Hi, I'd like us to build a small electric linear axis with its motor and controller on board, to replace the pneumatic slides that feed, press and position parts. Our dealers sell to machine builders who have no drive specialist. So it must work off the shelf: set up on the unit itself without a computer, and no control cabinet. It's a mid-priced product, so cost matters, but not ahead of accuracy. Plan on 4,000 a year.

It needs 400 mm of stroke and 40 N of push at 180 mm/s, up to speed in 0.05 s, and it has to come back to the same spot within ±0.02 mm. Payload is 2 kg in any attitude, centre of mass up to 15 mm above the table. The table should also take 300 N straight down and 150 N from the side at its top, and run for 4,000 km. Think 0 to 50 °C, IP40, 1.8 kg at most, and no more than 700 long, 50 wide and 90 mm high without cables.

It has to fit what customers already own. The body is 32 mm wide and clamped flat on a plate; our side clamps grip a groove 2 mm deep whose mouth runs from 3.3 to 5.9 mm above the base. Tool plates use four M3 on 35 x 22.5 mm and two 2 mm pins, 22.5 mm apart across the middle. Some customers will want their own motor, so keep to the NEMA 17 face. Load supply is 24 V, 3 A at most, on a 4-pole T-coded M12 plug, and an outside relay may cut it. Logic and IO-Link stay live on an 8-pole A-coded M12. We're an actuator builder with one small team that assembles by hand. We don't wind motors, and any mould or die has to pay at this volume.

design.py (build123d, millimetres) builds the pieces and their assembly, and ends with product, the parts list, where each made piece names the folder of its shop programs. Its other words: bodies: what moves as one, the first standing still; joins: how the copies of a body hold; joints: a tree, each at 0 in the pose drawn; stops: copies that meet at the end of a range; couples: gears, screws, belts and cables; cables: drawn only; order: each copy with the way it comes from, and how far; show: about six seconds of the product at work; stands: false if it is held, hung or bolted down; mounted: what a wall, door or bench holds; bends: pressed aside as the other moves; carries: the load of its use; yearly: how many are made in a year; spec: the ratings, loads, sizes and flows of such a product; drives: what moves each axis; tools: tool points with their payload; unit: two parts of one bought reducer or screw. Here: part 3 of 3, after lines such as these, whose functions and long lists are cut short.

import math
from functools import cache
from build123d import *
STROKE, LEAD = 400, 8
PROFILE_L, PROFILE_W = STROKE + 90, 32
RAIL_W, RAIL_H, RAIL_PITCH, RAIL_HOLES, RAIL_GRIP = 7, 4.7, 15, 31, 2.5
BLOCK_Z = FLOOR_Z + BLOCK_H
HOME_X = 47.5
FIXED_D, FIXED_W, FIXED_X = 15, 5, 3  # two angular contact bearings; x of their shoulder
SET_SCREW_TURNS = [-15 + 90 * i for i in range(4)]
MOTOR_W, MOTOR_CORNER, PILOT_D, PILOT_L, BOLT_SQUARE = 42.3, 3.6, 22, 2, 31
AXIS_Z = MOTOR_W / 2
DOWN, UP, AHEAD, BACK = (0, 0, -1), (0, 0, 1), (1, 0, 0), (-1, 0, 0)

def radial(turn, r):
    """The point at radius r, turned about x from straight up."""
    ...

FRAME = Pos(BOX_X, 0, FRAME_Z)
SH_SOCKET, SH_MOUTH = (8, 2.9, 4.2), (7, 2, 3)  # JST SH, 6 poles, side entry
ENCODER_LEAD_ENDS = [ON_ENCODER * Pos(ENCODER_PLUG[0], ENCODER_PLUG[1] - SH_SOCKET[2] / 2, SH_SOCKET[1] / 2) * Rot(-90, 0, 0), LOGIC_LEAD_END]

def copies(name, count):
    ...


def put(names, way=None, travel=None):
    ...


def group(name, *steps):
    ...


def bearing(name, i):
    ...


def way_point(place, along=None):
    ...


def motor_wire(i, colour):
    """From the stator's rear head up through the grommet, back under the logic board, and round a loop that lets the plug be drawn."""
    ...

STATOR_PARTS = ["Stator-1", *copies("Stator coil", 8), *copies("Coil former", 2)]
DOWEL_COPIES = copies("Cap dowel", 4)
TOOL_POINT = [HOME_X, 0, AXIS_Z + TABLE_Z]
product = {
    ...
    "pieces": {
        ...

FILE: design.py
        **{name: {"bought": size, "finish": "zinc steel"} for name, size in {
            "Drive cap screw": "ISO4762 M2.5x12", "Far cap screw": "ISO4762 M2.5x8", "Motor screw": "ISO4762 M3x10",
            "Air port plug": "ISO4026 M5x5", "Spigot screw": "ISO4026 M3x4", "Lock nut": "ISO4035 M6x0.5",
            "Encoder screw": "ISO7045 M2x5", "Frame screw": "ISO7045 M2.5x8", "Power board screw": "ISO7045 M2x5",
            "Board screw": "ISO7045 M2x4", "Long lid screw": "TAPPING 2.2x19", "Short lid screw": "TAPPING 2.2x13"}.items()},
        **{name: {"bought": size} for name, size in {
            "Rail screw": "ISO4762 M2x6", "Block screw": "ISO4762 M2x5", "Nut screw": "ISO4762 M2.5x8", "Hub screw": "ISO4762 M2x6", "Cap dowel": "ISO2338 2x6",
            "Floating bearing inner ring": "BEARING 685", "Floating bearing outer ring": "BEARING 685",
            "Motor bearing inner ring": "BEARING 625", "Motor bearing outer ring": "BEARING 625",
            "Sensor magnet": "MAGNET 4x2", "Encoder magnet": "MAGNET 6x2.5", "Plug seal": "ORING 13x1.5", "Board insert": "INSERT M2x3"}.items()},
    },
    "bodies": {
        "frame": ["Profile-1"],
        "carriage": ["Carriage-1", "Guide block-1", "Ball nut-1", "Carriage cover-1", *copies("Block screw", 4), *copies("Nut screw", 2),
                     *copies("Sensor magnet", 2), *copies("Strip deflector", 2), *copies("Cover screw", 2)],
        "spindle": ["Ball screw-1", *copies("Fixed bearing inner ring", 2), "Floating bearing inner ring-1", "Bearing spacer-1", "Lock nut-1",
                    *copies("Coupling hub", 2), *copies("Hub screw", 2), "Spider-1", "Motor shaft-1", "Rotor-1",
                    *copies("Motor bearing inner ring", 2), "Magnet holder-1", "Encoder magnet-1"],
    },

    "joins": [
        *([c, "Profile-1", "glue"] for c in copies("Magnetic strip", 2)),
        *([c, "Profile-1", "press"] for c in DOWEL_COPIES),
        ["Stop pad-1", "Drive cap-1", "press"], ["Stop pad-2", "Far cap-1", "press"],
        *([c, "Carriage-1", "glue"] for c in copies("Sensor magnet", 2)),
        *([c, "Carriage-1", "press"] for c in copies("Strip deflector", 2)),  # the peg only places it, strip and cover keep it in
        ["Floating bearing inner ring-1", "Ball screw-1", "press"],
        ["Coupling hub-1", "Ball screw-1", "clamp"], ["Coupling hub-2", "Motor shaft-1", "clamp"],
        *([c, "Motor shaft-1", "press"] for c in ("Rotor-1", *copies("Motor bearing inner ring", 2))),
        ["Magnet holder-1", "Motor shaft-1", "glue"], ["Encoder magnet-1", "Magnet holder-1", "glue"], ["Encoder shield-1", "Rear cover-1", "glue"],
        ["Keypad-1", "Controller frame-1", "press"],  # the retainer backs its mat
        ["Status lens-1", "Controller frame-1", "glue"], *([c, "Lid-1", "glue"] for c in ("Light guide-1", "Bar guide-1", "Thermal pad-1")),
        *([c, "Controller frame-1", "press"] for c in (*copies("Board insert", 4), *copies("Frame sleeve", 4))),  # knurled, and melted in
        *([c, "Lid-1", "press"] for c in copies("Plug shell", 2)),
        *([c, "Power board-1", "solder"] for c in ("Power plug-1", "Logic plug-1", "Stacking header-1")),
        *([c, "Logic board-1", "solder"] for c in ("Stacking socket-1", "Motor socket-1", "Encoder socket-2")), ["Encoder socket-1", "Encoder board-1", "solder"],
        ["Motor plug-1", "Motor socket-1", "press"], *([f"Encoder plug-{i}", f"Encoder socket-{i}", "press"] for i in (1, 2)),  # friction locks
        # Thread locker, on what turns or shakes
        ["Bearing ring-1", "Drive cap-1", "glue"], ["Lock nut-1", "Ball screw-1", "glue"], ["Air port plug-1", "Far cap-1", "glue"],
        *([c, "Guide block-1", "glue"] for c in copies("Block screw", 4)), *([c, "Carriage-1", "glue"] for c in copies("Nut screw", 2)),
        *([f"Hub screw-{i}", f"Coupling hub-{i}", "glue"] for i in (1, 2)), *([c, "Coupling housing-1", "glue"] for c in copies("Spigot screw", 4)),
        *([c, "Rear housing-1", "glue"] for c in copies("Frame screw", 4)),  # a dry patch, since liquid locker crazes the frame
    ],
    "joints": [
        {"name": "stroke", "type": "slide", "on": "frame", "moves": "carriage", "at": [HOME_X, 0, AXIS_Z + BLOCK_Z], "axis": AHEAD, "range": [0, STROKE]},
        {"name": "spindle", "type": "hinge", "on": "frame", "moves": "spindle", "at": [FIXED_X - FIXED_W, 0, AXIS_Z], "axis": AHEAD},
    ],
    "stops": [{"joint": "stroke", "at": 0, "between": ["Ball nut-1", "Stop pad-1"]}, {"joint": "stroke", "at": STROKE, "between": ["Carriage-1", "Stop pad-2"]}],
    "couples": [{"follows": "spindle", "drive": "stroke", "ratio": -360 / LEAD, "between": ["Ball screw-1", "Ball nut-1"], "unit": True}],
    # The screw back-drives and there is no brake: a vertical load sinks when the load supply is off.
    "drives": [{"joint": "stroke", "by": ["Stator-1", "Rotor-1"], "rated": 40, "peak": 80, "speed": 180, "brake": False}],
    "tools": [{"on": "Carriage-1", "at": TOOL_POINT, "payload_kg": 2}],
    "bends": [["Cover strip-1", c] for c in ("Carriage-1", "Carriage cover-1", *copies("Strip deflector", 2))],
    # Load supply: 24 V, 3 A from the T-coded plug, through a fuse and a polarity switch to the stepper driver on the power board; an outside safety relay cuts it.
    # Logic supply: 24 V, 0.3 A from the A-coded plug, through a fuse and the stacking connector to the logic board: IO-Link, two inputs, two short-circuit-proof outputs.
    # 3.3 V, 0.1 A from the logic board's converter: processor, keys, status lamp and encoder.
    # 3.3 V, 20 mA from the power board's regulator, which either supply feeds: the lid's lamps, the driver's port and the thermistor.
    # Functional earth: from the T-coded plug by a board screw to the lid and both plugs' shells, and by the stacking connector and the yellow wire to the stator.
    # Motor: phases A and B, 1.8 A peak, from the driver by two poles each of the stacking connector, the motor plug and four wires. No brake, no fan.
    # Encoder: a magnet with its poles across the diameter, over a sensor on the processor's SPI port, by a six-core lead between the two encoder plugs.
    "cables": [
        *(motor_wire(i, colour) for i, colour in enumerate(("yellow", "black", "green", "blue", "red"))),
        {"d": 1.6, "finish": "grey plastic", "through": [
            way_point(ENCODER_LEAD_ENDS[0] * Pos(0, 0, SH_SOCKET[2] + 1), UP),
            *(way_point(FRAME * Pos(at), along) for at, along in (((-21.5, 4, 0), UP), ((-24.5, 4.6, 7), (-0.4, 0.4, 0.8)), ((-23.5, 10.5, 11), (0.7, 0.7, 0)))),
            way_point(ENCODER_LEAD_ENDS[1] * Pos(0, 0, SH_SOCKET[2] + 1), AHEAD)]},
    ],
    "order": [
        put("Profile-1"), put(copies("Magnetic strip", 2), UP, 10), put(DOWEL_COPIES[:2], BACK, 10), put(DOWEL_COPIES[2:], AHEAD, 10),
        put("Guide rail-1", UP, 40), put(copies("Rail screw", RAIL_HOLES), UP, 40),  # the rail is held against its shoulder
        group("slide", put("Carriage-1"), put("Guide block-1", DOWN, 15), put(copies("Block screw", 4), UP, 35),  # and so is the block
              put("Sensor magnet-1", (0, -1, 0), 10), put("Sensor magnet-2", (0, 1, 0), 10), put(copies("Strip deflector", 2), UP, 15)),
        put("@slide", BACK, 90), put(["Ball screw-1", "Ball nut-1"], BACK, PROFILE_L + 10), put(copies("Nut screw", 2), BACK, 30),
        put("Cover strip-1", UP, 15), put("Carriage cover-1", UP, 15), put(copies("Cover screw", 2), UP, 10),
        group("drive end", put("Drive cap-1"), put("Stop pad-1", AHEAD, 10)),
        put("@drive end", BACK, 45), put(bearing("Fixed bearing", 1), BACK, 35), put(bearing("Fixed bearing", 2), BACK, 30), put(copies("Drive cap screw", 4), BACK, 30),
        put("Bearing spacer-1", BACK, 25), put("Lock nut-1", BACK, 25), put("Bearing ring-1", BACK, 25),  # a key holds the screw at its far end, which is still open
        put(bearing("Floating bearing", 1), AHEAD, 15),
        group("far end", put("Far cap-1"), put("Stop pad-2", BACK, 10), put("Air port plug-1", AHEAD, 10)),
        put("@far end", AHEAD, 20), put(copies("Far cap screw", 4), AHEAD, 15),
        *({"put": [clamp], "path": [[way * 5, 0, 0], [0, 0, 10]]} for clamp, way in zip(copies("Strip clamp", 2), (1, -1))), put(copies("Strip screw", 4), UP, 10),
        put("Coupling hub-1", BACK, 15), put("Hub screw-1", UP, 20), put("Spider-1", BACK, 15),
        group("rotor", put("Motor shaft-1"), put("Rotor-1", BACK, 50), put(bearing("Motor bearing", 1), AHEAD, 30), put(bearing("Motor bearing", 2), BACK, 20)),
        group("encoder", put("Encoder board-1"), put("Encoder socket-1", AHEAD, 5), put("Encoder plug-1", UP, 8)),
        group("rear cover", put("Rear cover-1"), put("Encoder shield-1", AHEAD, 5)),
        group("logic", put("Logic board-1"), put(["Stacking socket-1", "Motor socket-1", "Encoder socket-2"], UP, 10)),
        group("power", put("Power board-1"), put("Stacking header-1", DOWN, 10), put(["Power plug-1", "Logic plug-1"], UP, 10)),
        group("shell 1", put("Plug shell-1"), put("Plug seal-1", DOWN, 10)), group("shell 2", put("Plug shell-2"), put("Plug seal-2", DOWN, 10)),
        group("lid", put("Lid-1"), put("@shell 1", UP, 10), put("@shell 2", UP, 10), put(["Light guide-1", "Bar guide-1", "Thermal pad-1"], DOWN, 15),
              put("Light baffle-1", DOWN, 10), put("@power", DOWN, 30), put(copies("Power board screw", 4), DOWN, 10)),  # the shells centre the inserts, and so the board
        group("box", put("Controller frame-1"), put([*copies("Board insert", 4), *copies("Frame sleeve", 4)], UP, 20),
              {"put": ["Keypad-1"], "path": [[0, -2.3, 0], [0, 0, 20]]}, put("Key retainer-1", UP, 15), {"put": ["Status lens-1"], "path": [[0, -4, 0], [0, 0, 20]]}),
        group("motor", put("Front shield-1"), put(STATOR_PARTS, BACK, 15), put("@rotor", BACK, 75), put("Wave washer-1", BACK, 10),
              put("Rear housing-1", BACK, 20), put("Lead grommet-1", UP, 10),
              put(copies("Tie screw", 4), BACK, 65), put("Magnet holder-1", BACK, 25), put("Encoder magnet-1", BACK, 20),
              put("@encoder", BACK, 20), put(copies("Encoder screw", 2), BACK, 15),
              put("@rear cover", BACK, 10), put(copies("Rear cover screw", 4), BACK, 10), put("Motor gasket-1", UP, 10),
              put("@box", UP, 10), put(copies("Frame screw", 4), UP, 25), put("@logic", UP, 20), put(copies("Board screw", 4), UP, 20),
              {"put": ["Motor plug-1", "Encoder plug-2"], "path": [[-6, 0, 0], [0, 0, 15]]},
              put("Lid gasket-1", UP, 30), put("@lid", UP, 30), put([*copies("Long lid screw", 2), *copies("Short lid screw", 2)], UP, 20),
              put("Coupling hub-2", AHEAD, 15), put("Hub screw-2", (0, -1, 0), 20), put("Coupling housing-1", AHEAD, 35), put(copies("Motor screw", 4), AHEAD, 45)),
        put("@motor", BACK, 30),
        *(put(f"Spigot screw-{i + 1}", tuple(radial(turn, 1)), 10) for i, turn in enumerate(SET_SCREW_TURNS)),
    ],
    "show": [{"move": {"stroke": x}, "seconds": t, "steady": True} for x, t in ((STROKE, 2.3), (STROKE / 2, 1.2), (STROKE / 2 + 8, 0.8), (0, 1.2))],
    "carries": [{"on": ["Carriage-1"], "newtons": 300}],
    "stands": False, "mounted": ["Profile-1"],
    "spec": {"size": [610.5, MOTOR_W, 81.1], "grams": 1609, "volts": 24, "watts": 72, "ip": 40,
             "work": [{"drive": "stroke", "by": "motor", "out": "stroke", "travel": STROKE, "newtons": 40, "rated": 80}],
             "loads": [{"on": "Carriage-1", "newtons": 300, "way": DOWN, "at": TOOL_POINT}, {"on": "Carriage-1", "newtons": 150, "way": [0, 1, 0], "at": TOOL_POINT}],
             "mates": [["Front shield-1", "NEMA 17"]]},
}
